We have an integrator who wants seven-axis robot arms for maintenance and handling work at one customer's site, reaching around pipework and fixtures where a six-axis arm gets stuck. Each arm comes with its own free-standing floor stand, because they can't drill the floor. It carries 10 kg, gripper included, at least 900 mm from shoulder to tool face. It must not tip with that load held straight out in any direction, and the stand has to fit in a 1.5 m square. Arm and stand together stay under 100 kg, and two people must be able to lift the arm off, so under 50 kg for that. Repeatability is 0.1 mm.

Travel each way: 160° at the base and upper arm rolls, 80° at the shoulder, 120° at the elbow, 220° at the forearm roll, 150° at the wrist pitch. Speeds: 50°/s at base and shoulder, 100°/s at upper arm and elbow, 300°/s from the forearm on. It must hold still when power fails. No cables outside the arm. IP54, 0 to 50 °C. Tools are ISO 9409-1-63-4-M6. Some arms will go on the site's own pedestals, tapped four M16 on a 180 mm square. The site's servo cabinet stays: seven 200 V motor outputs, 24 V brake outputs, fourteen resolver inputs at 7 V 10 kHz, and two leads ending in size 10B rectangular plugs.

We expect 60 a year. This is a premium product, so performance comes before price, but I won't pay for tooling that 60 a year can't carry. We mill, turn, grind, weld, cut sheet, paint and assemble in house. Outside we have foundries, moulders, forgers, extruders, printing bureaus, heat treaters, platers, rubber cutters and the usual gear, bearing and motor suppliers.

The designer's answer:

**What full stretch costs**

I set the links at 450 mm shoulder to elbow, 500 mm elbow to wrist and 80 mm wrist to tool face: 1,030 mm of reach. With the arm level, the payload alone puts 98 N × 1.03 m = 101 N m on the shoulder. I estimate 25 kg of arm beyond the shoulder, centred 0.4 m out, which adds 98 N m. So the shoulder holds 199 N m. The same sum gives 84 N m at the elbow (57 from the payload, 27 from the links) and 8.4 N m at the wrist. With the arm bent, the upper arm and forearm rolls can see the same loads as the pitch joint after them, and the base roll has to swing and stop the whole arm. So I size the joints in pairs: 1 and 2, 3 and 4, and a small size for 5 to 7.

**Standing without floor bolts**

A plain heavy plate is the simplest stand. But arm, stand and load weigh about 94 kg, or 922 N, and a 396 mm plate gives only 922 × 0.198 = 183 N m against 199. It tips. Four outriggers put the feet 637 mm from the centre. The worst direction is between two legs, where the tipping line is 637/√2 = 450 mm out: 415 N m. The legs are 42 × 3 steel tubes welded to a 22 mm plate and a 30 mm seat, which also supply ballast. Over the feet the stand measures 1,314 mm.

**Keeping the axes in line**

I could hang each link on the side of one drive. That saves a bearing, but the shoulder drum is 132 mm wide, so the arm would sit at least 66 mm off its roll axis. I use forks instead. The drive lies across a drum, its output bolted to one cheek. The drum's other end is a hollow trunnion in a slim bearing in a removable cheek. Axes 1 to 3 meet in the shoulder, 5 to 7 in the wrist, and the elbow has no offset. The large drive is 163 mm long and the shoulder cheeks are 134 mm apart, so its tail stands out through the trunnion's 93 mm bore under the side cover.

**One drive in three sizes**

Strain wave gears suit the repeatability, having next to no backlash. At 50 to 1 the shoulder motor would need 199/(50 × 0.75) = 5.3 N m, and no such gear that fits the drum carries the load all day. I take 120, 100 and 80 to 1. Continuous output is motor torque × ratio × 0.75:

- Large: 2.7 × 120 × 0.75 = 243 N m, for 199. At 100 to 1 it would be 202, with nothing left for a heavier arm; a longer motor would crowd the cables under the cover and beneath the base's drive.
- Medium: 1.25 × 100 × 0.75 = 94 N m, rated 93, for 84.
- Small: 0.25 × 80 × 0.75 = 15 N m, held to the gear's 14, for 8.4.

Speeds are 57, 114 and 360°/s, so the motors turn at 1,140, 1,900 and 4,800 rpm. Gear, frameless motor, spring-applied brake and two resolvers lie in line round a steel tube that turns with the output. The tube brings the output angle to the rear resolver and, in joints 1, 3 and 5, carries the cables. The brakes hold 360, 160 and 24 N m at the joint.

If a brake grabs a third above its rating, the large joint sees 480 N m. Eleven M6 screws under a hardened ring hold the fork by friction: 11 × 14 kN × 0.15 × 30 mm = 693 N m. Each drive except the wrist pitch's is a cartridge with a flange and a dowel, built and tested on the bench.

**A wrist with no room for its motor**

The small drive is 108.5 mm long and the wrist cheeks are 100 mm apart; drive 7 already fills the wrist body. So motor 6 sits in the fork's crosspiece and turns a gear in the cheek by a toothed belt. Two 24-tooth pulleys and a 405 mm belt of 3 mm pitch set the centres: (405 − 72)/2 = 166.5 mm. At 0.25 N m the belt pulls about 22 N. The motor slides 1 mm each way to tension it.

**Stops that allow nearly a full turn**

At the base, a fixed pin between two 24° buffers would lose 54° even with a stop of no width, leaving ±153°. That misses 160°. So a pin in the fork drags a loose ring, whose three jaws then meet the buffers. The stops come at ±180° and the controller stops at ±177°. The upper arm and wrist pitch use the same idea. The forearm roll has a sliding block and a slotted ring, which gives ±255°. Shoulder and elbow only need urethane pads.

**Castings, bar and printed covers**

Sixty a year pays for wooden patterns but not for dies. The base, forks, drums, arms and wrist body are sand-cast A356, heat treated to T6 and then machined. At its 96 mm waist the upper arm has 4.5 mm walls and a section modulus of 28,300 mm³; 480 N m gives 17 MPa. The forearm's 55 mm waist sees 26 MPa at 213 N m. Most drafts are 1° and most cast faces to be machined carry 2 mm of stock. Gear housings are turned 7075, collars and shafts steel. The six side covers and the tail cap are sintered PA12, which needs no mould.

**Fourteen cables inside**

Each axis has one power and one signal cable, 3.3 mm thick. Twelve pass the first joint's tube, eight the third's, four the fifth's. At shoulder and elbow they cross the fork, bow past the pitch axis under the support-side cover and enter the next drum through its trunnion. Power cables run unbroken from the base to their drives, axis 7's to its ribbon in the wrist, so their contacts go into the plug housings after threading. Signal plugs are 4 mm across and pass every tube. A coil in the forearm takes up axis 5's turns; two flat ribbons wound like a clock spring cross axis 6. The base box carries the two 10B connectors. Lip seals, O-rings, gaskets and a V-ring at the base seam close the arm.

**Building and servicing it**

The stand is welded, painted and fitted with its feet. The base gets its deck and first drive and is bolted down. Then come the fork, the drum with its drive, the support cheek and the arm, whose screws go in from side pockets. Elbow and forearm follow the same way, then the wrist. Cables are fed as each joint closes; covers go on last. For service, two jacking threads lift a support cheek off with its bearing, because the inner ring slides on the trunnion.

**Check against the brief**

- Payload and reach: the reach is met, 1,030 mm for 900. Holding 10 kg straight out all day isn't shown: with its centre 40 mm from the tool face the elbow has nothing left (89 + 98 × 0.04 = 93 N m), and the links' share is a guess. That must be worked out from the model's weights before release, then tested at the arm's final weight. At the 41 kg I expect, the shoulder must hold 101 + 98 × 41/35 = 216 N m, or 222 with the load's centre 60 mm beyond the tool face, against 243. At 100 to 1 the same motor would give 202, which links 4% heavier go past. The elbow holds 57 + 27 × 41/35 = 89 of its 93 N m, but 95 with the load 60 mm further out, wherever the forearm is level; drives 3 and 4 then need stronger motors. At 900 mm the payload asks 13 N m less of the shoulder. The 278 N m peak leaves 62 N m for acceleration, and the elbow's 100 only 11, so starts at full stretch are gentle.
- Gripper length: the wrist's 14.5 N m peak holds 10 kg only to about 60 mm beyond the flange, with almost nothing left to accelerate it. Longer tools must be lighter. I'll ask the buyer where his load centres; unless that is well inside 60 mm, the wrist pitch and the forearm roll, which sees the same load with the wrist bent, need larger drives and the room for them. Their weight could use up the elbow's last 4 N m, so its load must then be worked out again.
- Tipping: met when holding, 415 against 199 N m. A hard brake stop at 480 N m can lift a foot briefly; to be tested. It can't throw the stand over: with shoulder, elbow and wrist all at full speed the load moves at 1 × 1.03 + 2 × 0.58 + 6.3 × 0.08 = 2.7 m/s and carries 36 J, and the links add perhaps 15. The common centre of weight lies 0.45 − 199/922 = 0.23 m inside the tipping line and some 0.25 m up, so it would first have to rise 0.09 m: 922 × 0.09 = 83 J.
- Stand: met, 1,314 mm.
- Mass: met. The budget is 35 kg for the arm and 49 for the stand, 84 kg. I expect the arm nearer 41 kg, which makes 90, and two people can still lift it.
- Travel: met at ±177, 91, 174, 137, 255 and 165° for axes 1 to 6. Taller pads will take some of the 91 and 137°, but must leave 80 and 120. At full wrist pitch only about 40 mm is left between the flange's rim and the crosspiece, so a real tool will limit it. At 150° a round tool as wide as the 80 mm flange clears by about 1 mm. If the buyer's grippers are wider, the crosspiece and its motor must move down, on a longer belt.
- Speed: met by the drive ratings, at 57, 114 and 360°/s; motor heating is to be tested, and so are the large motor's 1,140 rpm on the cabinet's 200 V.
- Holding without power: met, every brake exceeds its load, though the wrist pitch's holds through its belt.
- Repeatability: to be tested on the stand, whose M8 studs stand 61.5 mm free and will sway a little.
- IP54 and 0 to 50 °C: to be tested.
- Hidden cables: met for the arm's own fourteen, which all run inside. A gripper's line has no way through yet, as a plate closes the flange; I must ask what the grippers need.
- Tool face and pedestal bolts: met, four M6 on 63 mm and four M16 holes on a 180 mm square.
- Cabinet: its motor, brake and resolver circuits and the 10B size are matched. Whether my 42 and 108 pole inserts fit its plugs isn't shown; I need their pin layout.
- Cost: not costed. Patterns are the main tooling.

Two more points stay open. A grabbing brake exceeds the repeated peak of all three gear sizes (480 against 433 N m, 213 against 204 and 32 against 30), so emergency stops must stay rare until weaker brakes are in: 2.6, 1.5 and 0.27 N m would give 416, 200 and 29 N m, and still hold every load. And a full-speed blow on the shoulder or elbow pads bottoms them; link, gear and wrist bearings need inspection afterwards. As that could crack what holds the arm up, the pads must grow taller and wider until they stop it without bottoming; the spare 11° and 17° of travel leave the height, and a full-speed run onto them with 10 kg and the drive still pushing has to prove it.

The pads' size, and the faces on fork and arm that meet them, are still to be worked out. The model below has neither larger pads, weaker brakes nor larger drives 3 to 6. The pads, the brakes and the links' weights, still to be worked out, hold up its release, and so do drives 3 to 6, the gripper's line and width and the plugs' inserts until the buyer has answered.

design.py (build123d, millimetres) builds the pieces and their assembly, and ends with product, the parts list, where each made piece names the folder of its shop programs. Its other words: bodies: what moves as one, the first standing still; joins: how the copies of a body hold; joints: a tree, each at 0 in the pose drawn; stops: copies that meet at the end of a range; couples: gears, screws, belts and cables; followers: pushed along until they touch; cables: drawn only; order: each copy with the way it comes from, and how far; show: about six seconds of the product at work; yearly: how many are made in a year; spec: the ratings, loads, sizes and flows of such a product; drives: what moves each axis; tools: tool points with their payload. Part 1 of 5:

FILE: design.py
"""Seven-axis lightweight arm for 10 kg, on its outrigger stand."""

import math
from collections import defaultdict
from functools import cache
from types import SimpleNamespace
from typing import NamedTuple

from build123d import *


# ---------------------------------------------------------------- axes
SHOULDER_HEIGHT = 315
UPPER_ARM = 450
FOREARM = 500
FLANGE_REACH = 80
POSE = (10, -34, 0, 92, -58, 37, -6)  # from the arm pointing straight up
LIMITS = (177, 91, 174, 137, 255, 165, 360)
STOPS = (180, 100, 177, 140, 265, 170)  # where the padded stops meet; no cable passes axis 7, so it has none

# ---------------------------------------------------------------- common to all pieces
PITCH = {3: 0.5, 4: 0.7, 5: 0.8, 6: 1, 8: 1.25, 16: 2}
CLEAR = {3: 3.4, 4: 4.5, 5: 5.5, 6: 6.6, 8: 9, 16: 17.5}
HEAD = {3: 5.5, 4: 7, 5: 8.5, 6: 10, 8: 13, 16: 24}
COUNTERBORE = {3: 6.5, 4: 8, 5: 10, 6: 11}
NUT = (5.5, 2.4)  # M3: across its flats, and high
SLIP = 0.04  # play of a pilot, off the shaft
FINE = 0.01  # play of a pilot that centres a gear, h5 in H6
BOND = 0.05  # play of a bonded seat
ALIGN = 0.15  # play of a seat whose ring finds its own place before the retaining compound sets
RETAIN = 0.03  # play of a bearing ring that slides, or is set in retaining compound
TIGHT = 0.01  # interference of a ground journal in its bearing, k5
END_PLAY = 0.4  # beside a bearing ring that floats
FLOAT = 0.02  # play of a drive, and of its output collar, in their links
SNUG = 0.02  # play of a dowel across its slot, and of a motor resolver's rotor on its shaft
DOWEL_TRAVEL = 1  # a dowel's slot is so much longer than wide
EDGE_BREAK = 0.5  # on the stand's cut edges
FOAM, FOAM_FITTED = 3, 2  # foam gaskets, as cut and as squeezed
RUBBER, RUBBER_FITTED = 1, 0.8  # flat gaskets likewise
STOCK = 2  # on cast faces that are machined
DRAFT = 1
LEAN = math.tan(math.radians(DRAFT))
X, Y, Z = Vector(1, 0, 0), Vector(0, 1, 0), Vector(0, 0, 1)
UP = (Align.CENTER, Align.CENTER, Align.MIN)

# ---------------------------------------------------------------- stand
PLATE_SIDE, PLATE_T, PLATE_Z = 396, 22, 62
SEAT_D, SEAT_T, SEAT_LUG = 300, 30, 50
SEAT_HOLE = 150
SEAT_Z = PLATE_Z + PLATE_T + SEAT_T
LEG_D, LEG_WALL, LEG_L, LEG_Z = 42, 3, 345, 92
LEG_PLUG, LEG_SCREW = 40, 20
LEG_END = ((45, 3), (32, 55), (19, 106))  # diameter, and how far it reaches past the tube
LEG_TIP = (15, 5)  # recess in the tip
FOOT_AT, FOOT_D, FOOT_H, FOOT_STUD = 94, 40, 21, 80  # one on each leg
FOOT_SOLE = 1.5  # of rubber

# ---------------------------------------------------------------- base
BASE_D, BASE_H, BASE_WALL = 214.5, 200, 5
FOOT_SIDE, FOOT_T, FOOT_CORNER, FOOT_BOLTS = 228, 12, 288, 180
FOOT_PAD, FOOT_RELIEF, FOOT_SPOT = 72, 5, 32
BOTTOM_PCD = 208  # the heads of these screws show in the gaps between the pads
FOOT_BORE, BOTTOM_D, BOTTOM_T, BOTTOM_EARS = 172, 200, 1.5, (222, 60)
DECK_D, DECK_T, DECK_SCREW_Z = 203, 17, 194
SPLASH_D, SPLASH_BORE, SPLASH_T = 213, 122, 1  # plate under the shoulder fork, on which the base's V-ring runs
RIM_GROOVE = (199, 207, 3)  # of that V-ring, half in the deck and half in the base: bore, diameter, depth
BASE_SEAM = BASE_H + SPLASH_T
LEDGE_BORE, LEDGE_T, DECK_PCD, DECK_GRIP, DECK_PLAY = 170, 14, 184, 6, 0.25
BOX_W, BOX_Y, BOX_H, BOX_WALL = 110, 146, 160, 6
WINDOW_W, WINDOW_H, WINDOW_Z = 94, 76, 78
PANEL_W, PANEL_H, PANEL_T, PANEL_Z = 108, 142, 4, 87
PANEL_SCREWS = (90, 128)
CONNECTOR_PITCH, CONNECTOR_CUT, CONNECTOR_HOLES = 60, (35, 73), (32, 83)  # size 10B bulkhead housing, 57 over its levers

# ---------------------------------------------------------------- drives, all
NOSE = 3  # the output collar stands so far out of its drive
RECESS = 2  # and sits so deep in the next link
SPLINE_GAP = 1.2  # for the O-ring round the circular spline
LAND = 1.5  # spigot of the motor plate
LAND_RELIEF = 0.3  # the can bears only on the face that its screws pass; the face on the spigot's other side stands so far off
WAVE = 0.7  # fitted height of the wave spring
CLAMP_GAP = 0.3  # the split outer ring stands so far out of its housing, so that the clamp presses it alone
CORD = 1  # of the O-rings under the bearing clamps and in the trunnions
SCREW_RING_T = 3  # steel ring under the heads of the output screws
HUB_RELIEF = 0.5  # of the hub disc, under the flexspline's diaphragm
NIP = 0.1  # the collar's journal is shorter than its bearing, so that the hub disc clamps the inner ring
CAM_GAP, CAM_RECESS = 0.3, 1.5  # the wave generator's back lies so far inside the spline, and the shaft's shoulder inside that
KEYWAY = {2: (1.2, 1), 3: (1.8, 1.4)}  # DIN 6885: depth in the shaft and in the hub, by the key's width, which is small on a hollow shaft
CIRCLIP = {16: (1, 15.2, 1.2, 2.2, 3.7, 3.4, 1.7, 3.3), 22: (1.2, 21, 1.5, 2.8, 4.2, 4, 2, 3.6),
           28: (1.5, 26.6, 2.1, 3.2, 4.7, 4, 2, 4.2)}  # DIN 471: thickness, groove, shaft beyond it, back, height and width of the lugs, their holes and gap
CLIP_PLAY = 0.1
CAP_FLANGE = 5
LINER = 0.3  # wall of the sleeving in a cable tube
PILOT_RIM = (3, 1)  # rims on can and cap that centre the brake: wider than it, and high
STEADY = (1, 2, 0.5)  # bush that steadies the cable tube: wider than the tube, long, and its flange
LUG_T, LUG_L, LUG_AXIS = 0.6, 11, 1.55  # ring terminal: thickness, and how far and how high its barrel ends
PLUG, PLUG_EAR = (6.5, 15, 10), Vector(-2, -11, 2)  # a drive's socket with the plug in it, and the seat of its screw
PLUG_D, PLUG_L, PLUG_NOSE, LINE_SOCKET_L = 4, 7, (3, 4), 11  # signal plugs and line sockets pass every tube and gap of the arm beside the other cables
POWER_PITCH, POWER_POLES = 2, (2, 3)  # crimp contacts for 250 V, which snap into their housing once the cable is threaded
POWER_PLUG, POWER_LINE_SOCKET = (4.5, 7), (5.5, 8)  # those housings, wide and high
CLIP_T, CLIP_REACH = 0.5, 6.5  # cable clip: its band, and from its screw to the cable
CABLE_D, LEAD_D, CORE_D, RIBBON_T, RIBBON_W = 3.3, 1.6, 0.9, 1, 7
GROMMET_HOLE = 4.5
BRAKE_ANGLE, EARTH_ANGLE, MOTOR_LEAD_ANGLE, RESOLVER_LEAD_ANGLE = 60, -25, -40, 282
PLUGS = {"Power": (0, 1), "Signal": (240, -1)}  # angle on the cap, and which way round its cable leaves


def drive_size(**given):
    """One size of drive. Its z runs from the output face back to the resolvers. gear_nm: average and repeated peak;
    dowel: d, length, depth in the collar; mount_dowel: d, length; key: width, length; roll_grip: floor of the link that it turns as a roll drive."""
    s = SimpleNamespace(**given)
    s.z_clamp = NOSE + s.clamp_m + 0.2
    s.z_bearing = s.z_front + 1
    s.z_recess = s.z_bearing + CLAMP_GAP
    s.z_mount = s.z_front + s.mount_t
    s.z_hub = s.z_bearing + s.roller[2]
    s.z_cup = s.z_hub + s.hub_t
    s.z_spline = s.z_cup + s.cup_l
    s.z_cam = s.z_spline - s.cam_hub[1]
    s.z_groove = s.z_cam - CIRCLIP[s.cam_bore][0] - CLIP_PLAY
    s.z_nose = s.z_groove - CIRCLIP[s.cam_bore][2]
    s.z_plate = s.z_spline + s.spline_w
    s.z_shoulder = s.z_plate - CAM_GAP - CAM_RECESS
    s.z_key = (s.z_cam + s.z_shoulder) / 2
    s.z_lip = s.z_spline + (s.spline_w + SPLINE_GAP) / 2
    s.z_land = s.z_plate + s.plate_t
    s.screwed_inside = s.can_pcd < s.land_d
    s.z_rebate = s.z_land - LAND - LAND_RELIEF * s.screwed_inside
    s.z_can_step = s.z_land + LAND_RELIEF * (not s.screwed_inside)
    s.z_ball = s.z_plate + s.shaft_seal[1] + 2
    s.z_stack = s.z_ball + s.ball[2] + 3.5
    s.z_floor = s.z_stack + s.stack + s.winding + 1
    s.z_brake = s.z_floor + s.ball[2] + 2
    s.z_cap = s.z_brake + s.brake_l
    s.z_resolver = s.z_cap + 0.5
    s.z_end = s.z_resolver + 2 * s.resolver_w + 1.5
    s.slim_d = s.body_d - 0.6
    s.rim_d = s.brake_d + PILOT_RIM[0]
    s.z_flange = s.z_cap + CAP_FLANGE
    return s


# With the arm level and 10 kg on the flange, the shoulder holds 199 N m, the elbow 84 and the wrist 8.4. No gear of 50 to 1 that fits the drums bears that all day.
LARGE = drive_size(
    name="Large", gear=32, ratio=120, gear_nm=(281, 433), motor_nm=2.7, brake_nm=3, rated=243, peak=278, speed=57,
    body_d=116, mount_d=134, mount_pcd=125, mount_m=5, mount_n=8, mount_t=6, mount_screw=16, mount_dowel=(6, 12), z_front=10,
    roller=(70, 100, 13), collar_d=78, joint_seal=(90, 5), clamp_pcd=108, clamp_m=4, clamp_n=8, clamp_screw=12,
    out_pcd=60, out_m=6, out_n=12, out_depth=12.5, screw_ring=(46, 74), roll_grip=8, roll_screw=20, pitch_screw=25, dowel=(6, 10, 5), hub_t=4, washer_t=3,
    spline_d=110, spline_w=14, spline_pcd=100, spline_m=5, spline_n=12, spline_screw=30, teeth_d=81.3, cup_l=23.8,
    boss_d=52, boss_t=3.2, boss_bore=26, boss_pcd=40, boss_m=8, boss_n=8, boss_screw=20, cam_bore=28, cam_hub=(40, 3.5), key=(3, 10),
    plate_t=9, land_d=112, can_pcd=104, can_angle=15, can_m=4, can_wall=3, shaft_seal=(37, 4), ball=(30, 42, 7), ball_name="ball bearing 6806, 30 x 42 x 7",
    stator_d=85, stack=26, winding=5.5, gap_d=63, rotor_bore=51, shaft_bore=21.5, flats=26,
    brake_d=80, brake_l=17, brake_pcd=71, brake_m=4, brake_screw=30, resolver_d=58, resolver_w=10, resolver_bore=26, tube=(20, 1), v_ring=(4, 6),
    grams=dict(spline=445, cup=178, cam=240, stack=328, windings=185, rotor=212, brake=420, resolver=95))
MEDIUM = drive_size(
    name="Medium", gear=25, ratio=100, gear_nm=(140, 204), motor_nm=1.25, brake_nm=1.6, rated=93, peak=100, speed=114,
    body_d=92, mount_d=108, mount_pcd=100, mount_m=4, mount_n=8, mount_t=5, mount_screw=12, mount_dowel=(5, 10), z_front=9,
    roller=(50, 80, 13), collar_d=58, joint_seal=(68, 4), clamp_pcd=86, clamp_m=3, clamp_n=8, clamp_screw=10,
    out_pcd=42, out_m=5, out_n=12, out_depth=8.5, screw_ring=(30, 54), roll_grip=15, roll_screw=25, pitch_screw=20, dowel=(5, 10, 5), hub_t=3, washer_t=2.5,
    spline_d=85, spline_w=10, spline_pcd=75, spline_m=4, spline_n=12, spline_screw=20, teeth_d=63.5, cup_l=21.8,
    boss_d=40, boss_t=3, boss_bore=20, boss_pcd=30, boss_m=6, boss_n=8, boss_screw=16, cam_bore=22, cam_hub=(34, 2.7), key=(2, 8),
    plate_t=8, land_d=89, can_pcd=83, can_angle=15, can_m=3, can_wall=2.5, shaft_seal=(32, 4), ball=(25, 37, 7), ball_name="BEARING 6805",
    stator_d=70, stack=18, winding=5, gap_d=51, rotor_bore=40, shaft_bore=17, flats=22,
    brake_d=64, brake_l=13, brake_pcd=57, brake_m=3, brake_screw=25, resolver_d=46, resolver_w=7, resolver_bore=20, tube=(16, 1), v_ring=(3, 4.5),
    grams=dict(spline=210, cup=84, cam=115, stack=160, windings=110, rotor=112, brake=200, resolver=42))
SMALL = drive_size(
    name="Small", gear=14, ratio=80, gear_nm=(14, 30), motor_nm=0.25, brake_nm=0.3, rated=14, peak=14.5, speed=360,
    body_d=68, mount_d=82, mount_pcd=75, mount_m=3, mount_n=6, mount_t=4, mount_screw=12, mount_dowel=(4, 8), z_front=8,
    roller=(30, 55, 10), collar_d=38, joint_seal=(48, 4), clamp_pcd=61, clamp_m=3, clamp_n=6, clamp_screw=8,
    out_pcd=28, out_m=4, out_n=4, out_depth=6.2, roll_grip=5, dowel=(3, 6, 4), hub_t=2.5, washer_t=2,
    spline_d=50, spline_w=6, spline_pcd=44, spline_m=3, spline_n=6, spline_screw=16, teeth_d=35.6, cup_l=18.5,
    boss_d=24, boss_t=2.4, boss_bore=13, boss_pcd=18.5, boss_m=3, boss_n=8, boss_screw=12, cam_bore=16, cam_hub=(22, 4), key=(2, 6),
    plate_t=6, land_d=54, can_pcd=61, can_angle=22.5, can_m=3, can_wall=2, shaft_seal=(23, 3), ball=(17, 26, 5), ball_name="BEARING 6803",
    stator_d=50, stack=8, winding=4, gap_d=35, rotor_bore=26, shaft_bore=12, flats=14.5,
    brake_d=48, brake_l=13, brake_pcd=42, brake_m=3, brake_screw=25, resolver_d=31, resolver_w=7, resolver_bore=14, tube=(11, 0.5), v_ring=(3, 4.5),
    grams=dict(spline=45, cup=18, cam=22, stack=40, windings=43, rotor=32, brake=100, resolver=20))
SIZES = (LARGE, MEDIUM, SMALL)
SMALL_FLAT = 31  # from the axis to a flat on the small motor's plate and can, which clears the pad in the wrist body

# ---------------------------------------------------------------- shoulder and elbow, from their axes; the drive cheek is at -y
# cover_bands: place and width; cover_notch: width of the run-out of a screw's recess; pad: diameter, height, distance from the middle, and its seat
SHOULDER = SimpleNamespace(
    drive=LARGE, r=75, drop=37.5, inner=67, rim=72, outer=80, boss_r=67, under=BASE_SEAM + 1 - SHOULDER_HEIGHT, ledge=-90, crown=-78, faced=-72.5,
    cover_top=116, cover_r=47, cover_edge=6, cover_screws=((-60, -42), (60, -42)), cover_seat=92, cover_screw=20, cover_bands=((-44, 10),), cover_notch=0,
    drum_r=71, waist_r=69.5, waist_y=37, neck_r=64, neck_z=72, neck_pcd=112, neck_pair=(-6, 6), screw_z=90, neck_screw=30, pocket=(27, 25, 50),
    room_r=63, neck_bore=72, neck_tap=("tap", 13.5), neck_dowel=52, trunnion=(100, 116, 8), trunnion_bore=93,
    well_d=75, way_d=21, way_z=-92, roll=1, pad=(20, 8, 77, -88),
    cheek_screws=((21, -93), (33, -87.5), (17, -81)), cheek_dowels=(42, -84), cheek_jacks=(29, -78), earth=(-42, -76))
ELBOW = SimpleNamespace(
    drive=MEDIUM, r=62.5, drop=71, inner=50, rim=56, outer=62, boss_r=57.5, under=-153, ledge=-127, crown=-104, faced=-102,
    cover_top=93, cover_r=51, cover_edge=8, cover_screws=((-51, -35), (51, -35)), cover_seat=84.5, cover_screw=30, cover_bands=(), cover_notch=6,
    drum_r=57, waist_r=57, waist_y=0, neck_r=47, neck_z=58, neck_pcd=78, neck_pair=(0,), screw_z=68, neck_screw=20, pocket=(15, 25, 33.4),
    room_r=51, neck_bore=60, neck_tap=("tap through", 21), neck_dowel=39, trunnion=(90, 106, 8), trunnion_bore=84,
    well_d=55, way_d=17, way_z=-118, roll=3, pad=(14, 10, 53.5, -124),
    cheek_screws=((16, -118), (32, -110)), cheek_dowels=(26, -118), cheek_jacks=(21, -108.5), earth=(0, -98))
SHOULDER.well_z, ELBOW.well_z = (j.under + RECESS + j.drive.roll_grip for j in (SHOULDER, ELBOW))
CORD_GROOVE = (1.5, 1.4)  # in a trunnion: so much under its diameter, and wide
NECK_DOWEL = (6, 12)
WAY_BOSS = (76, 17, -73)  # over the shoulder's cable way and the support cheek's upper screws: width, depth and top
SCOOP_GAP, SCOOP_NOTCH = 0.7, 44
ELBOW_COLLAR_D, ELBOW_BLOCK_TOP = 117, -123
ELBOW_FLARE = (-141, 172, -129.5)  # from the collar at this height out to that diameter and height
COVER_WALL, COVER_SKIRT, COVER_BAND, GASKET_W = 2.5, 4, 0.6, 4

UPPER_SEAM = UPPER_ARM + ELBOW.under - 1
UPPER_COLLAR_D, UPPER_COLLAR_Z, UPPER_WAIST_D, UPPER_WAIST, UPPER_TOP_D, UPPER_TOP_Z = 131, 89, 96, (104, 198), 118, 274
UPPER_RIB_D, UPPER_RIB_Y = 32, -40.5
UPPER_BORE = 64
FORE_SEAM = 272
FORE_FLARE_D, FORE_FLARE_Z, FORE_WAIST_D, FORE_WAIST, FORE_BULB_D, FORE_BULB_Z = 97, 66, 55, (100, 157), 109, 213
FORE_RIB_D, FORE_RIB_Y = 22, -21
ARM_WALL = 4.5

# ---------------------------------------------------------------- wrist, from its centre
BELT_SPAN = 166.5  # 405 mm belt on two pulleys of 24 teeth
WRIST = SimpleNamespace(r=41, drop=BELT_SPAN, inner=50, rim=59, outer=59, cover_top=80, cover_r=34, cover_edge=3,
                        cover_screws=((0, -55), (0, -115)), cover_seat=74.6, cover_screw=20, cover_bands=((-55, 22), (-115, 22)), cover_notch=0)
CROSS_TOP, CROSS_EDGE = -127, 36
TABLE_D, TABLE_T, TABLE_Z = 108, 10, FORE_SEAM + 1 - FOREARM
TABLE_PILOT, TABLE_SCREWS = 60, (45.5, 15)
TABLE_DOWEL, TABLE_DOWEL_Y = (4, 8), 46.5
FORK_FOOT_Z, FORK_FOOT_T, FORK_NECK = TABLE_Z + TABLE_T, 5, (78, -197)
MOTOR_ROOM, MOTOR_SEAT, MOTOR_HOLE, FORK_WAY = 71, 53, 30, 40
MOTOR_SLIDE, MOTOR_ANGLE = 1, 45  # each way, to set the belt's tension; its screws stand clear of the belt
PIN_D, PIN_FLANGE, PIN_PCD, PIN_T = 56, 72, 64, 3
PIN_DOWEL, PIN_DOWEL_ANGLES = (4, 8), (0, 120)  # the idle pin goes on one way only
WRIST_ROLLER, IDLE_BALL = (50, 66, 8), (25, 37, 7)  # on the gear's side and on the idle side
WRIST_ROLLER_SEAT = WRIST_ROLLER[1] + 2 * FINE  # the ring is set in retaining compound of high strength, which holds it in the warm casting
WRIST_CLAMP = (53, 1.3, 4.3)  # behind the crossed roller's inner ring: its lip's diameter and thickness, and its spigot
CUP_ROOM = 38  # bore round the flexspline
HUB_Y, NOSE_D, NOSE_Z, BODY_D, BODY_END = 48.5, 93, 22, 90, -58
BODY_ROOM, TAIL_ROOM, TAIL_SPIGOT = 70, 74, (84, 10)
BODY_PAD_D, BODY_PAD_Y, PAD_STEP = 46, 29.5, (SMALL_FLAT + 1, 12)  # behind the flexspline's seat; it is milled back to this y above this z, for drive 7
TAIL_END, TAIL_EDGE = -122.5, 22
TAIL_RIB = (12, 44, 2.5)  # width, length and height
RING_D, RING_Z = 93.5, 73.5  # the flange's rim stands 6.5 free of the ring, for a tool's collar
FLANGE_D, FLANGE_PCD, FLANGE_RECESS, FLANGE_FREE = 80, 63, 40, 6  # ISO 9409-1-63-4-M6
FLANGE_T, CENTRE_T = 11, 3
FLANGE_DEPTH = FLANGE_FREE + CENTRE_T
CUP_Y, PULLEY_Y, PULLEY_L, PULLEY_TEETH, BELT_W, BELT_PITCH = 36, 68, 8.6, 24, 6, 3
PULLEY_BORE, PULLEY_FLAT, PULLEY_FLANGE = 6, 2.5, 0.8  # the flat is so far from the axis
INPUT_BALL, INPUT_SEAL, PILOT_BALL = (8, 16, 4), (8, 14, 3), (4, 9, 4)
PULLEY_SEAT = PULLEY_BORE - SLIP / 2
SPLINE_Y = CUP_Y + SMALL.cup_l
INPUT_Y = SPLINE_Y + SMALL.spline_w
WRIST_ROLLER_Y = HUB_Y - WRIST_ROLLER[2]
MOTOR_Y = MOTOR_SEAT + SMALL.z_lip
IDLE_BALL_Y, IDLE_RESOLVER_Y = 42, 50
IDLE_TUBE, IDLE_BORE, IDLE_WAY = (39, 66), 8.5, 12  # its ends and bore, and the hole behind it in the wrist body
IDLE_FLANGE, IDLE_FLAT, IDLE_PCD, IDLE_ANGLES = (53, 2.5), 20.5, 44.5, (30, 150, 210, 330)  # the flat lets the flange pass the drag ring's tab
REEL_D, REEL_Y, REEL_FLAT, REEL_FLAT_Y, REEL_SET_Y = 23, (58.5, 76.5), 5.1, 61.5, 64
GUIDE_D, GUIDE_WALL, GUIDE_Y, GUIDE_PCD, GUIDE_EXIT = 62.4, 1.4, (67, 68.5, 74.5), 44, 26  # round the ribbons; its underside, floor and top
RIBBON_SLOT = 2 * RIBBON_T - 0.2  # in reel and guide: it grips both ribbons
# Two ribbons of 265 lie between reel and guide as a clock spring. They are tight on the reel at 985 degrees and against the guide at 535: 225 each way from their wrap at zero.
COIL_R, COIL_WRAP = (12.6, 30), 760
COUPLER_X, COUPLER_Y = (13, 20), 88  # their line sockets on the idle cheek


# ---------------------------------------------------------------- where each drive's output face lies in the links on both sides
def roll_seat(z):
    return Pos(0, 0, z) * Rot(0, 180, 0)


def pitch_seat(y, z=0):
    return Pos(0, -y, z) * Rot(-90, 0, 0)


SEAT_1_BASE, SEAT_1_FORK = roll_seat(BASE_SEAM + NOSE), roll_seat(SHOULDER.under + RECESS)
SEAT_3_ARM, SEAT_3_FORK = roll_seat(UPPER_SEAM + NOSE), roll_seat(ELBOW.under + RECESS)
SEAT_5_ARM, SEAT_5_TABLE = roll_seat(FORE_SEAM + NOSE), roll_seat(TABLE_Z + RECESS)
SEAT_7_BODY, SEAT_7_FLANGE = roll_seat(FLANGE_REACH - FLANGE_T), roll_seat(-FLANGE_T)
SEAT_6_MOTOR = pitch_seat(MOTOR_Y, -BELT_SPAN)
SEAT_6_GEAR = Pos(0, SMALL.z_cup - CUP_Y, 0) * Rot(90, 0, 0)
DRIVE_SIDE, IDLE_SIDE = Rot(90, 0, 0), Rot(-90, 0, 0)  # z runs outward through that cheek
FLIP = Rot(180, 0, 0)
BODY_FACE = FLANGE_REACH - FLANGE_T - SMALL.z_mount

# ---------------------------------------------------------------- stops of the roll axes and the wrist, all
SLOT_PLAY, RING_PROUD = 0.6, 0.5


def drag_stop(number, face, up, angle, **given):
    """A block that lies between two urethane buffers in a pocket of one link takes a ring in the other's face along by its tab, until the ring's slot ends at a dowel:
    so the joint turns more than half a turn each way. slot: radius of the dowel; tab, jaw: the diameter that the tab or the block reaches, and its angle;
    root: the block's inner diameter; buffer: thickness and angle."""
    g = SimpleNamespace(number=number, out=1, **given)
    g.depth, g.groove_d = g.t - RING_PROUD, g.tab[0] + 1.5
    g.seat = Plane(Z * face - up * g.depth, x_dir=X.rotate(Axis.Z, angle + 180), z_dir=up).location
    g.swing = STOPS[number - 1] - 180 + (g.tab[1] + g.jaw[1]) / 2
    g.pocket, g.pocket_d = g.jaw[1] + 2 * g.buffer[1], g.jaw[0] + SLOT_PLAY
    return g


FORE_BLOCK_ANGLE = 150
FORE_STOP = drag_stop(5, TABLE_Z, -Z, FORE_BLOCK_ANGLE, name="Forearm", bore=42, slot=34.5, d=81, tab=(101, 16), t=3, dowel=(5, 10),
                      root=SMALL.mount_d + 1, jaw=(101.4, 25), block_t=12, buffer=(8, 40), corner=2.6)
FORE_STOP.pocket_seat = Pos(0, 0, FORE_SEAM + NOSE - SMALL.z_mount) * Rot(0, 0, FORE_BLOCK_ANGLE)
JAWS = 3


def jaw_stop(number, beyond=SLOT_PLAY, **given):
    """A dog or pin on one link takes a ring in the other along by its tab, until the ring's jaws meet urethane buffers in that link's pockets.
    track: diameters of the groove; band: of the ring; tab, jaw: the diameter that it reaches, and its angle; dog: diameters and angle; buffer: thickness and angle;
    beyond: how much further than the jaws the pockets reach, on the diameter."""
    g = SimpleNamespace(number=number, **given)
    g.swing = STOPS[number - 1] - 180 + (g.tab[1] + g.dog[2]) / 2
    g.out = 1 if g.jaw[0] > g.band[1] else -1  # which way the jaws point
    g.root, g.pocket, g.pocket_d = g.track[g.out > 0], g.jaw[1] + 2 * (g.swing + g.buffer[1]), g.jaw[0] + g.out * beyond
    return g


BASE_PIN, BASE_PIN_OUT, BASE_PIN_PCD, BASE_PIN_ANGLE = (10, 24), 6, 183, 40  # diameter and length, and how far it stands out of the shoulder fork
BASE_PIN_FIT = (10.01, 9.98)  # the pin at the middle of m6, and the undersize reamer for its seat
BASE_PIN_TRACK = (195.5, 4.5)  # the pin and the ring's tab run in this shallow step of the groove, over the deck's screws: diameter and depth
BASE_DOG = (BASE_PIN_PCD - BASE_PIN[0], BASE_PIN_PCD + BASE_PIN[0], round(2 * math.degrees(math.asin(BASE_PIN[0] / BASE_PIN_PCD)), 2))
# Its pockets are open to the drive's recess, into which the buffers bulge.
BASE_STOP = jaw_stop(1, 9, name="Base", t=12, depth=11.5, track=(158.4, 171.6), band=(159, 171), tab=(194, 10), jaw=(136, 10), dog=BASE_DOG, buffer=(10, 24), corner=2.6)
BASE_STOP.seat = Pos(0, 0, BASE_H - BASE_STOP.depth) * Rot(0, 0, BASE_PIN_ANGLE + 180)
BASE_TAB_RELIEF = BASE_STOP.t - BASE_PIN_TRACK[1]  # milled from under the tab

# An overrun at full speed with 10 kg, with the drive still pushing, presses the buffers in by two fifths: 370 N m on axis 3, 80 on axis 6.
ARM_DOG_ANGLE, WRIST_DOG_ANGLE = -180 / MEDIUM.mount_n, -90
ARM_STOP = jaw_stop(3, name="Upper arm", t=12, depth=11.5, track=(80, 109.5), band=(80.6, 92.6), tab=(108, 14), jaw=(62.6, 13), dog=(94, 108.4, 25), buffer=(10, 26), corner=2.6)
WRIST_STOP = jaw_stop(6, name="Wrist", t=6, depth=6.5, track=(0, 63.8), band=(53.6, 63.2), tab=(42.6, 22), jaw=(75.2, 13), dog=(42, 52.2, 22), buffer=(6, 30), corner=2.1)
ARM_STOP.seat = Pos(0, 0, ELBOW.under + ARM_STOP.depth) * Rot(0, 0, ARM_DOG_ANGLE + 180) * FLIP
WRIST_STOP.seat = IDLE_SIDE * Pos(0, 0, HUB_Y - WRIST_STOP.depth) * Rot(0, 0, WRIST_DOG_ANGLE + 180)
JAW_STOPS = (BASE_STOP, ARM_STOP, WRIST_STOP)
ARM_DOG_TOP, ARM_DOG_ROOT, DOG_NOTCH = UPPER_SEAM + ARM_STOP.depth, 4.1, 34  # the angle of its notch in the medium drive's flange


# ---------------------------------------------------------------- ways of the harness, all
TUBE_LANES = {1: ((4, 3), (11.2, 9)), 3: ((0, 1), (8, 7)), 5: ((4.8, 4),)}  # circles of cables in the roll drives' tubes: diameter, count
BUSH_SPREAD, BUSH_LIP = 1.3, 1.5  # the couplers in a cheek's bush stand so much wider than the cables in the tube
HARNESS = [(number, role) for role in PLUGS for number in range(1, 8)]
LOOPS = {  # corners of the service loops under the covers, from the fork's bush to the drum's clip
    ("Large", "Power"): ((-28, 91, -87), (-50, 88, -68), (-36, 85, -48), (-5, 84, -58), (20, 84, -44)),
    ("Large", "Signal"): ((30, 91, -84), (46, 91, -60), (52, 91, -21), (29, 92, -20), (20, 93, -46), (-16, 88, -46)),
    ("Medium", "Power"): ((-20, 72, -88), (-38, 68, -60), (-42, 67, -28), (-54, 67, -4), (-51, 70, 20), (-30, 75, 16)),
    ("Medium", "Signal"): ((25, 74, -100), (32, 77, -70), (-10, 81, -50), (-37, 82, -15), (-38, 81, 14), (-22, 77, 34))}


# ---------------------------------------------------------------- helpers for sketches and holes
def broken(points, edge=0.3):
    """A half section (diameter, z) with a chamfer on each outer corner."""
    corners = [Vector(d / 2, z) for d, z in points]
    sense = sum(a.cross(b).Z for a, b in zip(corners, corners[1:] + corners[:1]))
    out = []
    for before, here, after in zip(corners[-1:] + corners, corners, corners[1:] + corners[:1]):
        a, b = here - before, after - here
        square = abs(a.normalized().dot(b.normalized())) < 0.1
        if here.X > 0 and square and a.cross(b).Z * sense > 0 and min(a.length, b.length) > 2.4 * edge:
            out += [here - a.normalized() * edge, here + b.normalized() * edge]
        else:
            out.append(here)
    return [(round(2 * p.X, 3), round(p.Y, 3)) for p in out]


def half_section(points, plane=Plane.XZ):
    """The sketch to revolve, from corners (diameter, z) or (diameter, z, radius)."""
    with BuildSketch(plane) as sketch:
        with BuildLine():
            Polyline([(p[0] / 2, p[1]) for p in points], close=True)
        make_face()
        for d, z, radius in (p for p in points if len(p) > 2):
            fillet(sketch.vertices().sort_by_distance((d / 2, z, 0))[0], radius)
    return sketch.sketch


def tube_section(bore, d, start, end, edge=0.3):
    return broken([(bore, start), (d, start), (d, end), (bore, end)], edge)


def across(y):
    """The plane at y whose sketch axes are x and z; it faces -y."""
    return Plane.XZ.offset(-y)


def oval(radius, drop, y):
    """The outline of a cheek or cover: round about the axis, and again drop below it."""
    with BuildSketch(across(y)) as sketch:
        with Locations((0, -drop / 2)):
            SlotCenterToCenter(drop, 2 * radius, rotation=90)
    return sketch.sketch


def bolt_circle(pcd, count, z, start=0):
    return [Vector(pcd / 2, 0, z).rotate(Axis.Z, start + 360 * k / count) for k in range(count)]


def grid(width, height, z=0):
    return [Vector(i * width / 2, j * height / 2, z) for i, j in ((1, 1), (-1, 1), (-1, -1), (1, -1))]


def pair(spot, y):
    return [Vector(side * spot[0], y, spot[1]) for side in (-1, 1)]


def pairs(spots, y):
    return [p for spot in spots for p in pair(spot, y)]


class Holes(NamedTuple):
    """Like holes. kind: drill, flat, tap, tap through, ream, sink or slot. up points out of their mouths, and a slot runs along."""
    kind: str
    d: float
    depth: float
    spots: list
    up: Vector = Z
    along: Vector = X

    def on(self, seat):
        up, along = ((seat * Pos(way)).position - seat.position for way in (self.up, self.along))
        return self._replace(spots=[(seat * Pos(p)).position for p in self.spots], up=up, along=along)

    @property
    def core(self):
        """Diameter and depth of the drill that goes before a tap, a reamer or a slot's cutter."""
        if self.kind in ("ream", "slot"):
            return round(self.d - 0.2, 1), self.depth + 0.8 * (self.kind == "ream")
        return self.d - PITCH[self.d], self.depth + 2 * PITCH[self.d]


def dowel_slot(hole):
    """It points at the pilot or the dowel that centres the piece, so that its own dowel sets only the angle."""
    with BuildSketch(Plane(hole.spots[0], x_dir=hole.along, z_dir=hole.up)) as slot:
        SlotCenterToCenter(DOWEL_TRAVEL, hole.d + SNUG)
    return slot.sketch


def drill(*sets):
    """Cuts sets of holes into the piece that is being built."""
    for holes in sets:
        d, depth = holes.d, holes.depth
        if holes.kind == "slot":
            extrude(dowel_slot(holes), amount=depth, dir=-holes.up, mode=Mode.SUBTRACT)
            continue
        if holes.kind in ("tap", "ream"):
            core, deep = holes.core
            side = [(d, 0), (d, -depth), (core, -depth), (core, -deep), (0, -deep - 0.182 * core)]
        elif holes.kind == "sink":
            side = [(d + 2, 1), (0, -d / 2)]
        else:
            side = [(d, 0), (d, -depth), (0, -depth)]
        cutter = Solid.revolve(half_section([(0, side[0][1]), *side]).face(), 360, Axis.Z)
        with Locations(*[Plane(spot, z_dir=holes.up) for spot in holes.spots]):
            add(cutter, mode=Mode.SUBTRACT)


def radial(kind, d, depth, circle, count, z, start=0):
    """Holes that point at the z axis, from a circle of that diameter."""
    return [Holes(kind, d, depth, [p], Vector(p.X, p.Y).normalized()) for p in bolt_circle(circle, count, z, start)]


def rod(d, start, end, way=Z, at=Vector(), mode=Mode.ADD):
    """Adds or cuts a round from start to end along a direction."""
    with Locations(Plane(at + way * min(start, end), z_dir=way)):
        Cylinder(d / 2, abs(end - start), align=UP, mode=mode)


def bore(d, start, end, way=Z, at=Vector()):
    rod(d, start, end, way, at, Mode.SUBTRACT)


def lead_in(d, mouth, up=Z, at=Vector(), edge=0.5):
    """Chamfers the mouth of a bore."""
    with Locations(Plane(at + up * (mouth - edge), z_dir=up)):
        Cone(d / 2, d / 2 + edge, edge, align=UP, mode=Mode.SUBTRACT)


def blend(radius, where):
    """Rounds the edges of the casting that is being built whose middles lie there."""
    fillet([edge for edge in edges() if where(edge @ 0.5)], radius)


def on_round(d, way=Z, at=Vector()):
    """Tells whether a point lies on that cylinder."""
    return lambda p: abs((p - at).cross(way).length - d / 2) < 0.01


def gable(way, ridge):
    """Drafts the flat side that looks that way, of a casting that is parted at x = 0."""
    for side in (-1, 1):
        split(bisect_by=Plane(way * ridge, z_dir=way + X * side * LEAN), keep=Keep.BOTTOM)


def turned(profile, holes=(), stop=None):
    """A piece that is one revolved section, with its holes, and the groove of a drag ring."""
    with BuildPart() as piece:
        revolve(half_section(profile), Axis.Z)
        drill(*holes)
        if stop:
            stop_groove(stop)
    return piece.part


def sector(d0, d1, angle, middle=0, corner=0):
    """A piece of a ring between two diameters."""
    with BuildSketch() as piece:
        Circle(max(d0, d1) / 2)
        Circle(min(d0, d1) / 2, mode=Mode.SUBTRACT)
        Polygon((0, 0), *[(X * max(d0, d1)).rotate(Axis.Z, middle + k * angle / 2) for k in (-1, 0, 1)], align=None, mode=Mode.INTERSECT)
        if corner:
            fillet(piece.vertices().filter_by(lambda v: abs(Vector(v).get_angle(X.rotate(Axis.Z, middle)) - angle / 2) < 0.01), corner)
    return piece.sketch


def arc_slot(radius, middle, swing, pin):
    """A slot about the origin, in which a pin can swing so far to each side."""
    half = swing - math.degrees(SLOT_PLAY / 2 / radius)
    with BuildSketch() as slot:
        with BuildLine() as path:
            CenterArc((0, 0), radius, middle - half, 2 * half)
        SlotArc(path.edge(), pin + SLOT_PLAY)
    return slot.sketch


def stop_groove(g):
    """Cuts the groove in which a drag ring lies and the stop block runs."""
    with BuildSketch(Plane(g.seat)) as groove:
        Circle(g.groove_d / 2)
        Circle(g.bore / 2, mode=Mode.SUBTRACT)
    extrude(groove.sketch, amount=g.depth, mode=Mode.SUBTRACT)


def stop_dowel_hole(g):
    return Holes("ream", g.dowel[0], g.dowel[1] - g.depth + 0.2, [-X * g.slot]).on(g.seat)


def drag_ring_outline(g):
    with BuildSketch() as outline:
        Circle(g.d / 2)
        add(sector(g.d - 6, *g.tab, corner=1))
        fillet([v for v in outline.vertices() if on_round(g.d)(Vector(v))], 0.5)
        Circle((g.bore + SLOT_PLAY) / 2, mode=Mode.SUBTRACT)
        add(arc_slot(g.slot, 180, g.swing, g.dowel[0]), mode=Mode.SUBTRACT)
    return outline.sketch


def jaw_ring_outline(g):
    middle = sum(g.band) / 2
    with BuildSketch() as outline:
        Circle(g.band[1] / 2)
        Circle(g.band[0] / 2, mode=Mode.SUBTRACT)
        add(sector(middle, *g.tab, corner=1.5))
        with PolarLocations(0, JAWS):
            add(sector(middle, *g.jaw, corner=1.5))
        fillet([v for v in outline.vertices() if any(on_round(d)(Vector(v)) for d in g.band)], 1)
    return outline.sketch


def make_drag_ring(g):
    """Those with jaws are ground on both faces, so that they run free between their links."""
    with BuildPart() as ring:
        extrude(jaw_ring_outline(g) if g in JAW_STOPS else drag_ring_outline(g), amount=g.t)
        if g is BASE_STOP:
            extrude(sector(g.band[1], g.tab[0] + 2, 2 * g.tab[1]), amount=BASE_TAB_RELIEF, mode=Mode.SUBTRACT)
    return ring.part


def stop_block_outline(g):
    return sector(g.root, *g.jaw, corner=1)


def make_stop_block(g):
    """Ground on both faces, so that it slides in its pocket."""
    with BuildPart() as block:
        extrude(stop_block_outline(g), amount=g.block_t)
    return block.part


def stop_pocket(g, middle=0):
    """For a jaw or a block, and its two buffers."""
    return sector(g.root - 3 * g.out * g.corner, g.pocket_d, g.pocket, middle, g.corner)


def jaw_pockets(g):
    """Each is open to the ring's track."""
    return [stop_pocket(g, 360 * k / JAWS) for k in range(JAWS)]


def jaw_room(g):
    """Cuts the ring's track, and the pockets for its jaws and buffers."""
    with BuildSketch(Plane(g.seat)) as room:
        Circle(g.track[1] / 2)
        if g.track[0]:
            Circle(g.track[0] / 2, mode=Mode.SUBTRACT)
        add(jaw_pockets(g))
    extrude(room.sketch, amount=g.depth, mode=Mode.SUBTRACT)


def buffer_outline(g):
    return sector(g.root + g.out * 0.4, g.jaw[0] - g.out * 0.2, g.buffer[1], corner=g.corner - 0.4)


def make_buffer(g):
    """Urethane of 95 shore A, with room to bulge in its pocket."""
    with BuildPart() as buffer:
        extrude(buffer_outline(g), amount=g.buffer[0])
    return buffer.part


# ---------------------------------------------------------------- the drives' made pieces
def output_spots(s):
    """Screws and dowel in the output face. In a ring of twelve the dowel takes the place under the cables."""
    screws = bolt_circle(s.out_pcd, s.out_n, 0, 90)
    return (screws[1:], screws[:1]) if s.out_n == 12 else (screws, bolt_circle(s.out_pcd, 1, 0, 45))


def boss_spots(s, z):
    return bolt_circle(s.boss_pcd, s.boss_n, z, 180 / s.boss_n)


def clamp_spots(s, z):
    return bolt_circle(s.clamp_pcd, s.clamp_n, z, 180 / s.clamp_n)


def output_holes(s, grip, fit="ream"):
    """In the link that a drive turns: holes for its screws, seen from the drive, and for the dowel."""
    screws, dowel = output_spots(s)
    return [Holes("drill", CLEAR[s.out_m], grip, screws), Holes(fit, s.dowel[0], s.dowel[1] - s.dowel[2] + 0.5, dowel, along=dowel[0].normalized())]


def mount_dowel_spot(s, z):
    return bolt_circle(s.mount_pcd, 1, z, 180 / s.mount_n)


def mount_holes(s, seat):
    """In the link that holds a drive: for its screws, and the dowel that clocks it."""
    return [Holes("tap", s.mount_m, s.mount_screw - s.mount_t + 1.5, bolt_circle(s.mount_pcd, s.mount_n, s.z_mount), -Z).on(seat),
            Holes("ream", s.mount_dowel[0], s.mount_dowel[1] - s.mount_t + 0.2, mount_dowel_spot(s, s.z_mount), -Z).on(seat)]


def gear_housing_profile(s):
    lip, relief = s.z_lip - SPLINE_GAP, s.roller[1] - 10
    return broken([(s.roller[1], s.z_recess + CORD), (s.roller[1] + 2 * CORD, s.z_recess), (s.slim_d, s.z_recess),  # the O-ring lies in this chamfer
                   (s.slim_d, s.z_front), (s.mount_d, s.z_front), (s.mount_d, s.z_mount), (s.body_d - FLOAT, s.z_mount),
                   (s.body_d - FLOAT, s.z_mount + 8), (s.slim_d, s.z_mount + 9), (s.slim_d, lip), (s.spline_d + FINE, lip),
                   (s.spline_d + FINE, s.z_spline), (s.teeth_d + 2.5, s.z_spline), (s.teeth_d + 2.5, s.z_cup + 1), (relief, s.z_cup + 1),
                   (relief, s.z_hub), (s.roller[1], s.z_hub)])


def gear_housing_holes(s):
    return [Holes("drill", CLEAR[s.mount_m], s.mount_t, bolt_circle(s.mount_pcd, s.mount_n, s.z_front), -Z),
            Holes("ream", s.mount_dowel[0], s.mount_t + 0.5, mount_dowel_spot(s, s.z_front), -Z),
            Holes("tap", s.clamp_m, s.z_clamp + s.clamp_screw - s.z_recess + 1.2, clamp_spots(s, s.z_recess), -Z),
            Holes("tap", s.spline_m, s.spline_screw - s.spline_w - 1, bolt_circle(s.spline_pcd, s.spline_n, s.z_spline))]


def dog_notch():
    return sector(ARM_STOP.dog[0] - 0.8, MEDIUM.mount_d + 14, DOG_NOTCH, 180 - ARM_DOG_ANGLE, 2.6)


def make_gear_housing(s):
    with BuildPart() as housing:
        add(turned(gear_housing_profile(s), gear_housing_holes(s)))
        if s is MEDIUM:
            extrude(dog_notch(), amount=s.z_mount, mode=Mode.SUBTRACT)
    return housing.part


def bearing_clamp_profile(s):
    return tube_section(s.joint_seal[0], s.slim_d - SLIP, NOSE, s.z_bearing)


def bearing_clamp_holes(s):
    return [Holes("drill", CLEAR[s.clamp_m], s.z_bearing - s.z_clamp, clamp_spots(s, s.z_clamp), -Z)]


def head_pockets(s):
    """For the heads of the clamp's screws; they are open to its rim."""
    with BuildSketch() as pockets:
        with PolarLocations(s.clamp_pcd / 2 + s.clamp_m, s.clamp_n, 180 / s.clamp_n):
            SlotCenterToCenter(2 * s.clamp_m, COUNTERBORE[s.clamp_m])
    return pockets.sketch


def make_bearing_clamp(s):
    """A steel ring, over half as thick as the bearing is wide. Its screws are drawn crosswise to 3.9 N m (M4) or 2.1 N m (M3)."""
    with BuildPart() as clamp:
        add(turned(bearing_clamp_profile(s), bearing_clamp_holes(s)))
        extrude(head_pockets(s), amount=s.z_clamp, mode=Mode.SUBTRACT)
    return clamp.part


def screw_ring_outline(s):
    with BuildSketch() as outline:
        Circle(s.screw_ring[1] / 2)
        Circle(s.screw_ring[0] / 2, mode=Mode.SUBTRACT)
        with PolarLocations(s.out_pcd / 2, s.out_n, 90):
            Circle(CLEAR[s.out_m] / 2, mode=Mode.SUBTRACT)
    return outline.sketch


def make_screw_ring(s):
    """One hard washer for all the output screws, so that the casting bears their full preload."""
    with BuildPart() as ring:
        extrude(screw_ring_outline(s), amount=SCREW_RING_T)
    return ring.part


def output_collar_rounds(s):
    """Pilot and seal track, journal, and the spigot that centres the flexspline: ground in one setting."""
    return [(s.collar_d - FLOAT, 0, s.z_bearing), (s.roller[0] + TIGHT, s.z_bearing, s.z_hub - NIP), (s.boss_bore - FINE, s.z_hub - NIP, s.z_cup + 2)]


def output_collar_profile(s):
    tube = s.tube[0] + BOND
    return broken([(tube, 0), *[(d, z) for d, *ends in output_collar_rounds(s) for z in ends], (tube, s.z_cup + 2)])


def output_collar_holes(s):
    screws, dowel = output_spots(s)
    return [Holes("tap", s.out_m, s.out_depth, screws, -Z), Holes("ream", s.dowel[0], s.dowel[2] + 0.2, dowel, -Z),
            Holes("tap", s.boss_m, s.boss_screw - s.washer_t - s.boss_t - s.hub_t + 1.6 * PITCH[s.boss_m], boss_spots(s, s.z_hub - NIP))]


def make_output_collar(s):
    return turned(output_collar_profile(s), output_collar_holes(s))


def hub_disc_profile(s):
    hole, rim = s.boss_bore + 0.3, s.roller[0] + 7
    return broken([(hole, s.z_hub), (rim, s.z_hub), (rim, s.z_cup - HUB_RELIEF), (s.boss_d, s.z_cup - HUB_RELIEF), (s.boss_d, s.z_cup), (hole, s.z_cup)])


def hub_disc_holes(s):
    return [Holes("drill", CLEAR[s.boss_m], s.hub_t, boss_spots(s, s.z_cup))]


def make_hub_disc(s):
    return turned(hub_disc_profile(s), hub_disc_holes(s))


def flexspline_washer_profile(s):
    hole, low = s.tube[0] + 2, s.z_cup + s.boss_t
    return [(hole, low), (s.boss_d, low), (s.boss_d, low + s.washer_t), (hole, low + s.washer_t)]


def flexspline_washer_holes(s):
    return [Holes("drill", CLEAR[s.boss_m], s.washer_t, boss_spots(s, s.z_cup + s.boss_t + s.washer_t))]


def make_flexspline_washer(s):
    return turned(flexspline_washer_profile(s), flexspline_washer_holes(s))


def make_tube(d, wall, length):
    with BuildPart() as tube:
        with BuildSketch():
            Circle(d / 2)
            Circle(d / 2 - wall, mode=Mode.SUBTRACT)
        extrude(amount=length)
    return tube.part


def cable_tube_profile(s, length):
    return tube_section(s.tube[0] - 2 * s.tube[1], s.tube[0], 0, length, 0.3 * s.tube[1])


def make_cable_tube(s):
    """Turns with the output: it brings its angle to the rear resolver, and lines the rotor for the cables."""
    return turned(cable_tube_profile(s, s.z_end))

def motor_plate_profile(s):
    seal, seat, boss, end = s.shaft_seal[0], s.ball[1] + 2 * FINE, s.ball[1] + 5, s.z_ball + s.ball[2]
    return broken([(s.spline_d + FINE, s.z_lip), (s.slim_d, s.z_lip), (s.slim_d, s.z_rebate), (s.land_d - SLIP, s.z_rebate),
                   (s.land_d - SLIP, s.z_land), (boss, s.z_land), (boss, end), (seat, end), (seat, s.z_ball), (seal, s.z_ball), (seal, s.z_plate + 1),
                   (s.teeth_d + 2.5, s.z_plate + 1), (s.teeth_d + 2.5, s.z_plate), (s.spline_d + FINE, s.z_plate)])


def can_seat(s):
    """Where the can's screws enter the motor plate."""
    return s.z_land if s.screwed_inside else s.z_rebate


def motor_plate_holes(s):
    spots = bolt_circle(s.spline_pcd, s.spline_n, s.z_land)
    angles = (s.can_angle, MOTOR_ANGLE) if s is SMALL else (s.can_angle,)  # four more hold the belt motor in its fork
    return [Holes("flat", COUNTERBORE[s.spline_m], s.spline_m + 0.5, spots), Holes("drill", CLEAR[s.spline_m], s.plate_t, spots),
            Holes("tap through", s.can_m, can_seat(s) - (s.z_lip if s is SMALL else s.z_plate), [p for angle in angles for p in bolt_circle(s.can_pcd, 4, can_seat(s), angle)])]


def flatted(s, part):
    """The small size has a flat on its rim."""
    with BuildPart() as piece:
        add(part)
        if s is SMALL:
            split(bisect_by=across(-SMALL_FLAT), keep=Keep.BOTTOM)
    return piece.part


def make_motor_plate(s):
    return flatted(s, turned(motor_plate_profile(s), motor_plate_holes(s)))


def motor_can_profile(s):
    wall, seat, lip = s.stator_d + 2 * s.can_wall, s.stator_d + BOND, s.z_floor + s.ball[2] + WAVE
    pilot, rim = s.brake_d + SLIP, s.z_brake + PILOT_RIM[1]
    return broken([(s.land_d, s.z_land - LAND), (s.slim_d, s.z_land - LAND), (s.slim_d, s.z_land + 3), (wall, s.z_land + 3), (wall, s.z_floor + 1.5),
                   (s.rim_d, s.z_floor + 1.5), (s.rim_d, rim), (pilot, rim), (pilot, s.z_brake), (s.ball[1] - 4, s.z_brake), (s.ball[1] - 4, lip), (s.ball[1] + RETAIN, lip),
                   (s.ball[1] + RETAIN, s.z_floor), (s.stator_d - 2, s.z_floor), (s.stator_d - 2, s.z_stack + s.stack), (seat, s.z_stack + s.stack),
                   (seat, s.z_can_step), (s.land_d, s.z_can_step)])


def lead_hole_z(s):
    return s.z_floor - s.winding / 2 - 0.5


def earth_z(s):
    return (s.z_floor + s.z_brake) / 2 + 0.9


def motor_can_holes(s):
    return [Holes("drill", CLEAR[s.can_m], s.z_land + 3 - can_seat(s), bolt_circle(s.can_pcd, 4, s.z_land + 3, s.can_angle)),
            Holes("tap through", s.brake_m, s.z_brake - s.z_floor, bolt_circle(s.brake_pcd, 3, s.z_brake, BRAKE_ANGLE)),
            *radial("drill", GROMMET_HOLE, s.can_wall + 1.5, s.stator_d + 2 * s.can_wall, 1, lead_hole_z(s), MOTOR_LEAD_ANGLE),
            *radial("tap", 3, 6.5, s.rim_d, 1, earth_z(s), EARTH_ANGLE)]


def make_motor_can(s):
    return flatted(s, turned(motor_can_profile(s), motor_can_holes(s)))


def rotor_shaft_rounds(s, belt=False):
    """Seat of the wave generator, journals and resolver seat: ground in one setting."""
    d = s.ball[0] + TIGHT
    return [(s.cam_bore - FINE, s.z_nose, s.z_shoulder), (d, s.z_shoulder + CAM_RECESS, s.z_ball + s.ball[2]), (d, s.z_floor, s.z_floor + s.ball[2]),
            (s.resolver_bore - SNUG, s.z_resolver + 1, s.z_resolver + s.resolver_w - 1)][belt:]


def rotor_shaft_profile(s, belt=False):
    """Nose for the wave generator or a pulley, lead-in for the seal, journals, seat of the magnets, brake seat and resolver seat."""
    (cam_seat, _, _), (d, track, front), _, (resolver, start, end) = rotor_shaft_rounds(s)
    shoulder, seat, magnets = s.ball[0] + 2.6, s.rotor_bore - BOND, s.z_stack - 2
    back = magnets + s.stack + 4
    if belt:
        tip = MOTOR_Y - PULLEY_Y - PULLEY_L
        hole, nose = 0, [(0, tip), (PULLEY_SEAT, tip), (PULLEY_SEAT, tip + PULLEY_L), (d - 0.4, tip + PULLEY_L)]
    else:
        hole, nose = s.shaft_bore, [(s.shaft_bore, s.z_nose), (cam_seat, s.z_nose), (cam_seat, s.z_shoulder)]
    return broken([*nose, (d - 0.4, s.z_shoulder), (d, track), (d, front), (shoulder, front), (shoulder, front + 0.5), (s.rotor_bore + 3, front + 0.5),
                   (s.rotor_bore + 3, magnets), (seat, magnets), (seat, back), (shoulder, back), (shoulder, s.z_floor), (d, s.z_floor),
                   (d, s.z_floor + s.ball[2]), (s.ball[0] - 1, s.z_floor + s.ball[2]), (s.ball[0] - 1, start), (resolver, start), (resolver, end), (hole, end)], 0.25)


def key_floor(s):
    return s.cam_bore / 2 - KEYWAY[s.key[0]][0]


def cam_fixing(s, shift=0):
    """Cuts the keyway and the circlip's groove into the shaft that is being built."""
    with BuildSketch(Plane((key_floor(s), 0, s.z_key + shift), x_dir=Z, z_dir=X)) as keyway:
        SlotOverall(s.key[1], s.key[0])
    extrude(keyway.sketch, amount=s.key[0], mode=Mode.SUBTRACT)
    revolve(half_section(tube_section(CIRCLIP[s.cam_bore][1], s.cam_bore + 2, s.z_groove + shift, s.z_cam + shift, 1)), Axis.Z, mode=Mode.SUBTRACT)


def pulley_flat(start):
    """Cuts the flat that turns a pulley."""
    with Locations((PULLEY_FLAT - SLIP / 2, 0, start)):
        Box(PULLEY_BORE, PULLEY_BORE, PULLEY_L, align=(Align.MIN, Align.CENTER, Align.MIN), mode=Mode.SUBTRACT)


def make_rotor_shaft(s, belt=False):
    with BuildPart() as shaft:
        revolve(half_section(rotor_shaft_profile(s, belt)), Axis.Z)
        with Locations(*[(side * (s.flats / 2 + 2), 0, s.z_brake) for side in (-1, 1)]):  # flats that turn the brake's hub
            Box(4, s.ball[0], s.z_resolver + 1 - s.z_brake, align=UP, mode=Mode.SUBTRACT)
        if belt:
            pulley_flat(MOTOR_Y - PULLEY_Y - PULLEY_L)
        else:
            cam_fixing(s)
    return shaft.part


def resolver_cap_profile(s):
    seat, wall, floor = s.resolver_d + BOND, s.resolver_d + 4, s.z_resolver + 2 * s.resolver_w
    pilot, rim, bush = s.brake_d + SLIP, s.z_cap - PILOT_RIM[1], s.tube[0] + STEADY[0]
    return broken([(seat, s.z_cap), (pilot, s.z_cap), (pilot, rim), (s.rim_d, rim), (s.rim_d, s.z_flange), (wall, s.z_flange), (wall, s.z_end),
                   (bush, s.z_end), (bush, floor), (seat, floor)])


def plug_radius(s):
    return s.resolver_d / 2 + 2.3 + PLUG[0] / 2


def plug_seat(s, role):
    return Rot(0, 0, PLUGS[role][0]) * Pos(plug_radius(s), 0, s.z_flange)


def plug_screw(s, role, lift=0):
    return (plug_seat(s, role) * Pos(PLUG_EAR.X, PLUG_EAR.Y * PLUGS[role][1], lift)).position


def clip_seat(s, role):
    """Under the brake's screw that lies next to the plug's mouth."""
    angle, hand = PLUGS[role]
    return Rot(0, 0, angle + hand * BRAKE_ANGLE) * Pos(s.brake_pcd / 2, 0, s.z_flange)


def resolver_lead_z(s):
    return s.z_resolver + s.resolver_w + 1.5


def resolver_cap_holes(s):
    return [Holes("drill", CLEAR[s.brake_m], CAP_FLANGE, bolt_circle(s.brake_pcd, 3, s.z_flange, BRAKE_ANGLE)),
            Holes("tap through", 3, CAP_FLANGE, [plug_screw(s, role) for role in PLUGS]),
            *radial("drill", 5, 3, s.resolver_d + 4, 1, resolver_lead_z(s), RESOLVER_LEAD_ANGLE)]


def make_resolver_cap(s):
    return turned(resolver_cap_profile(s), resolver_cap_holes(s))
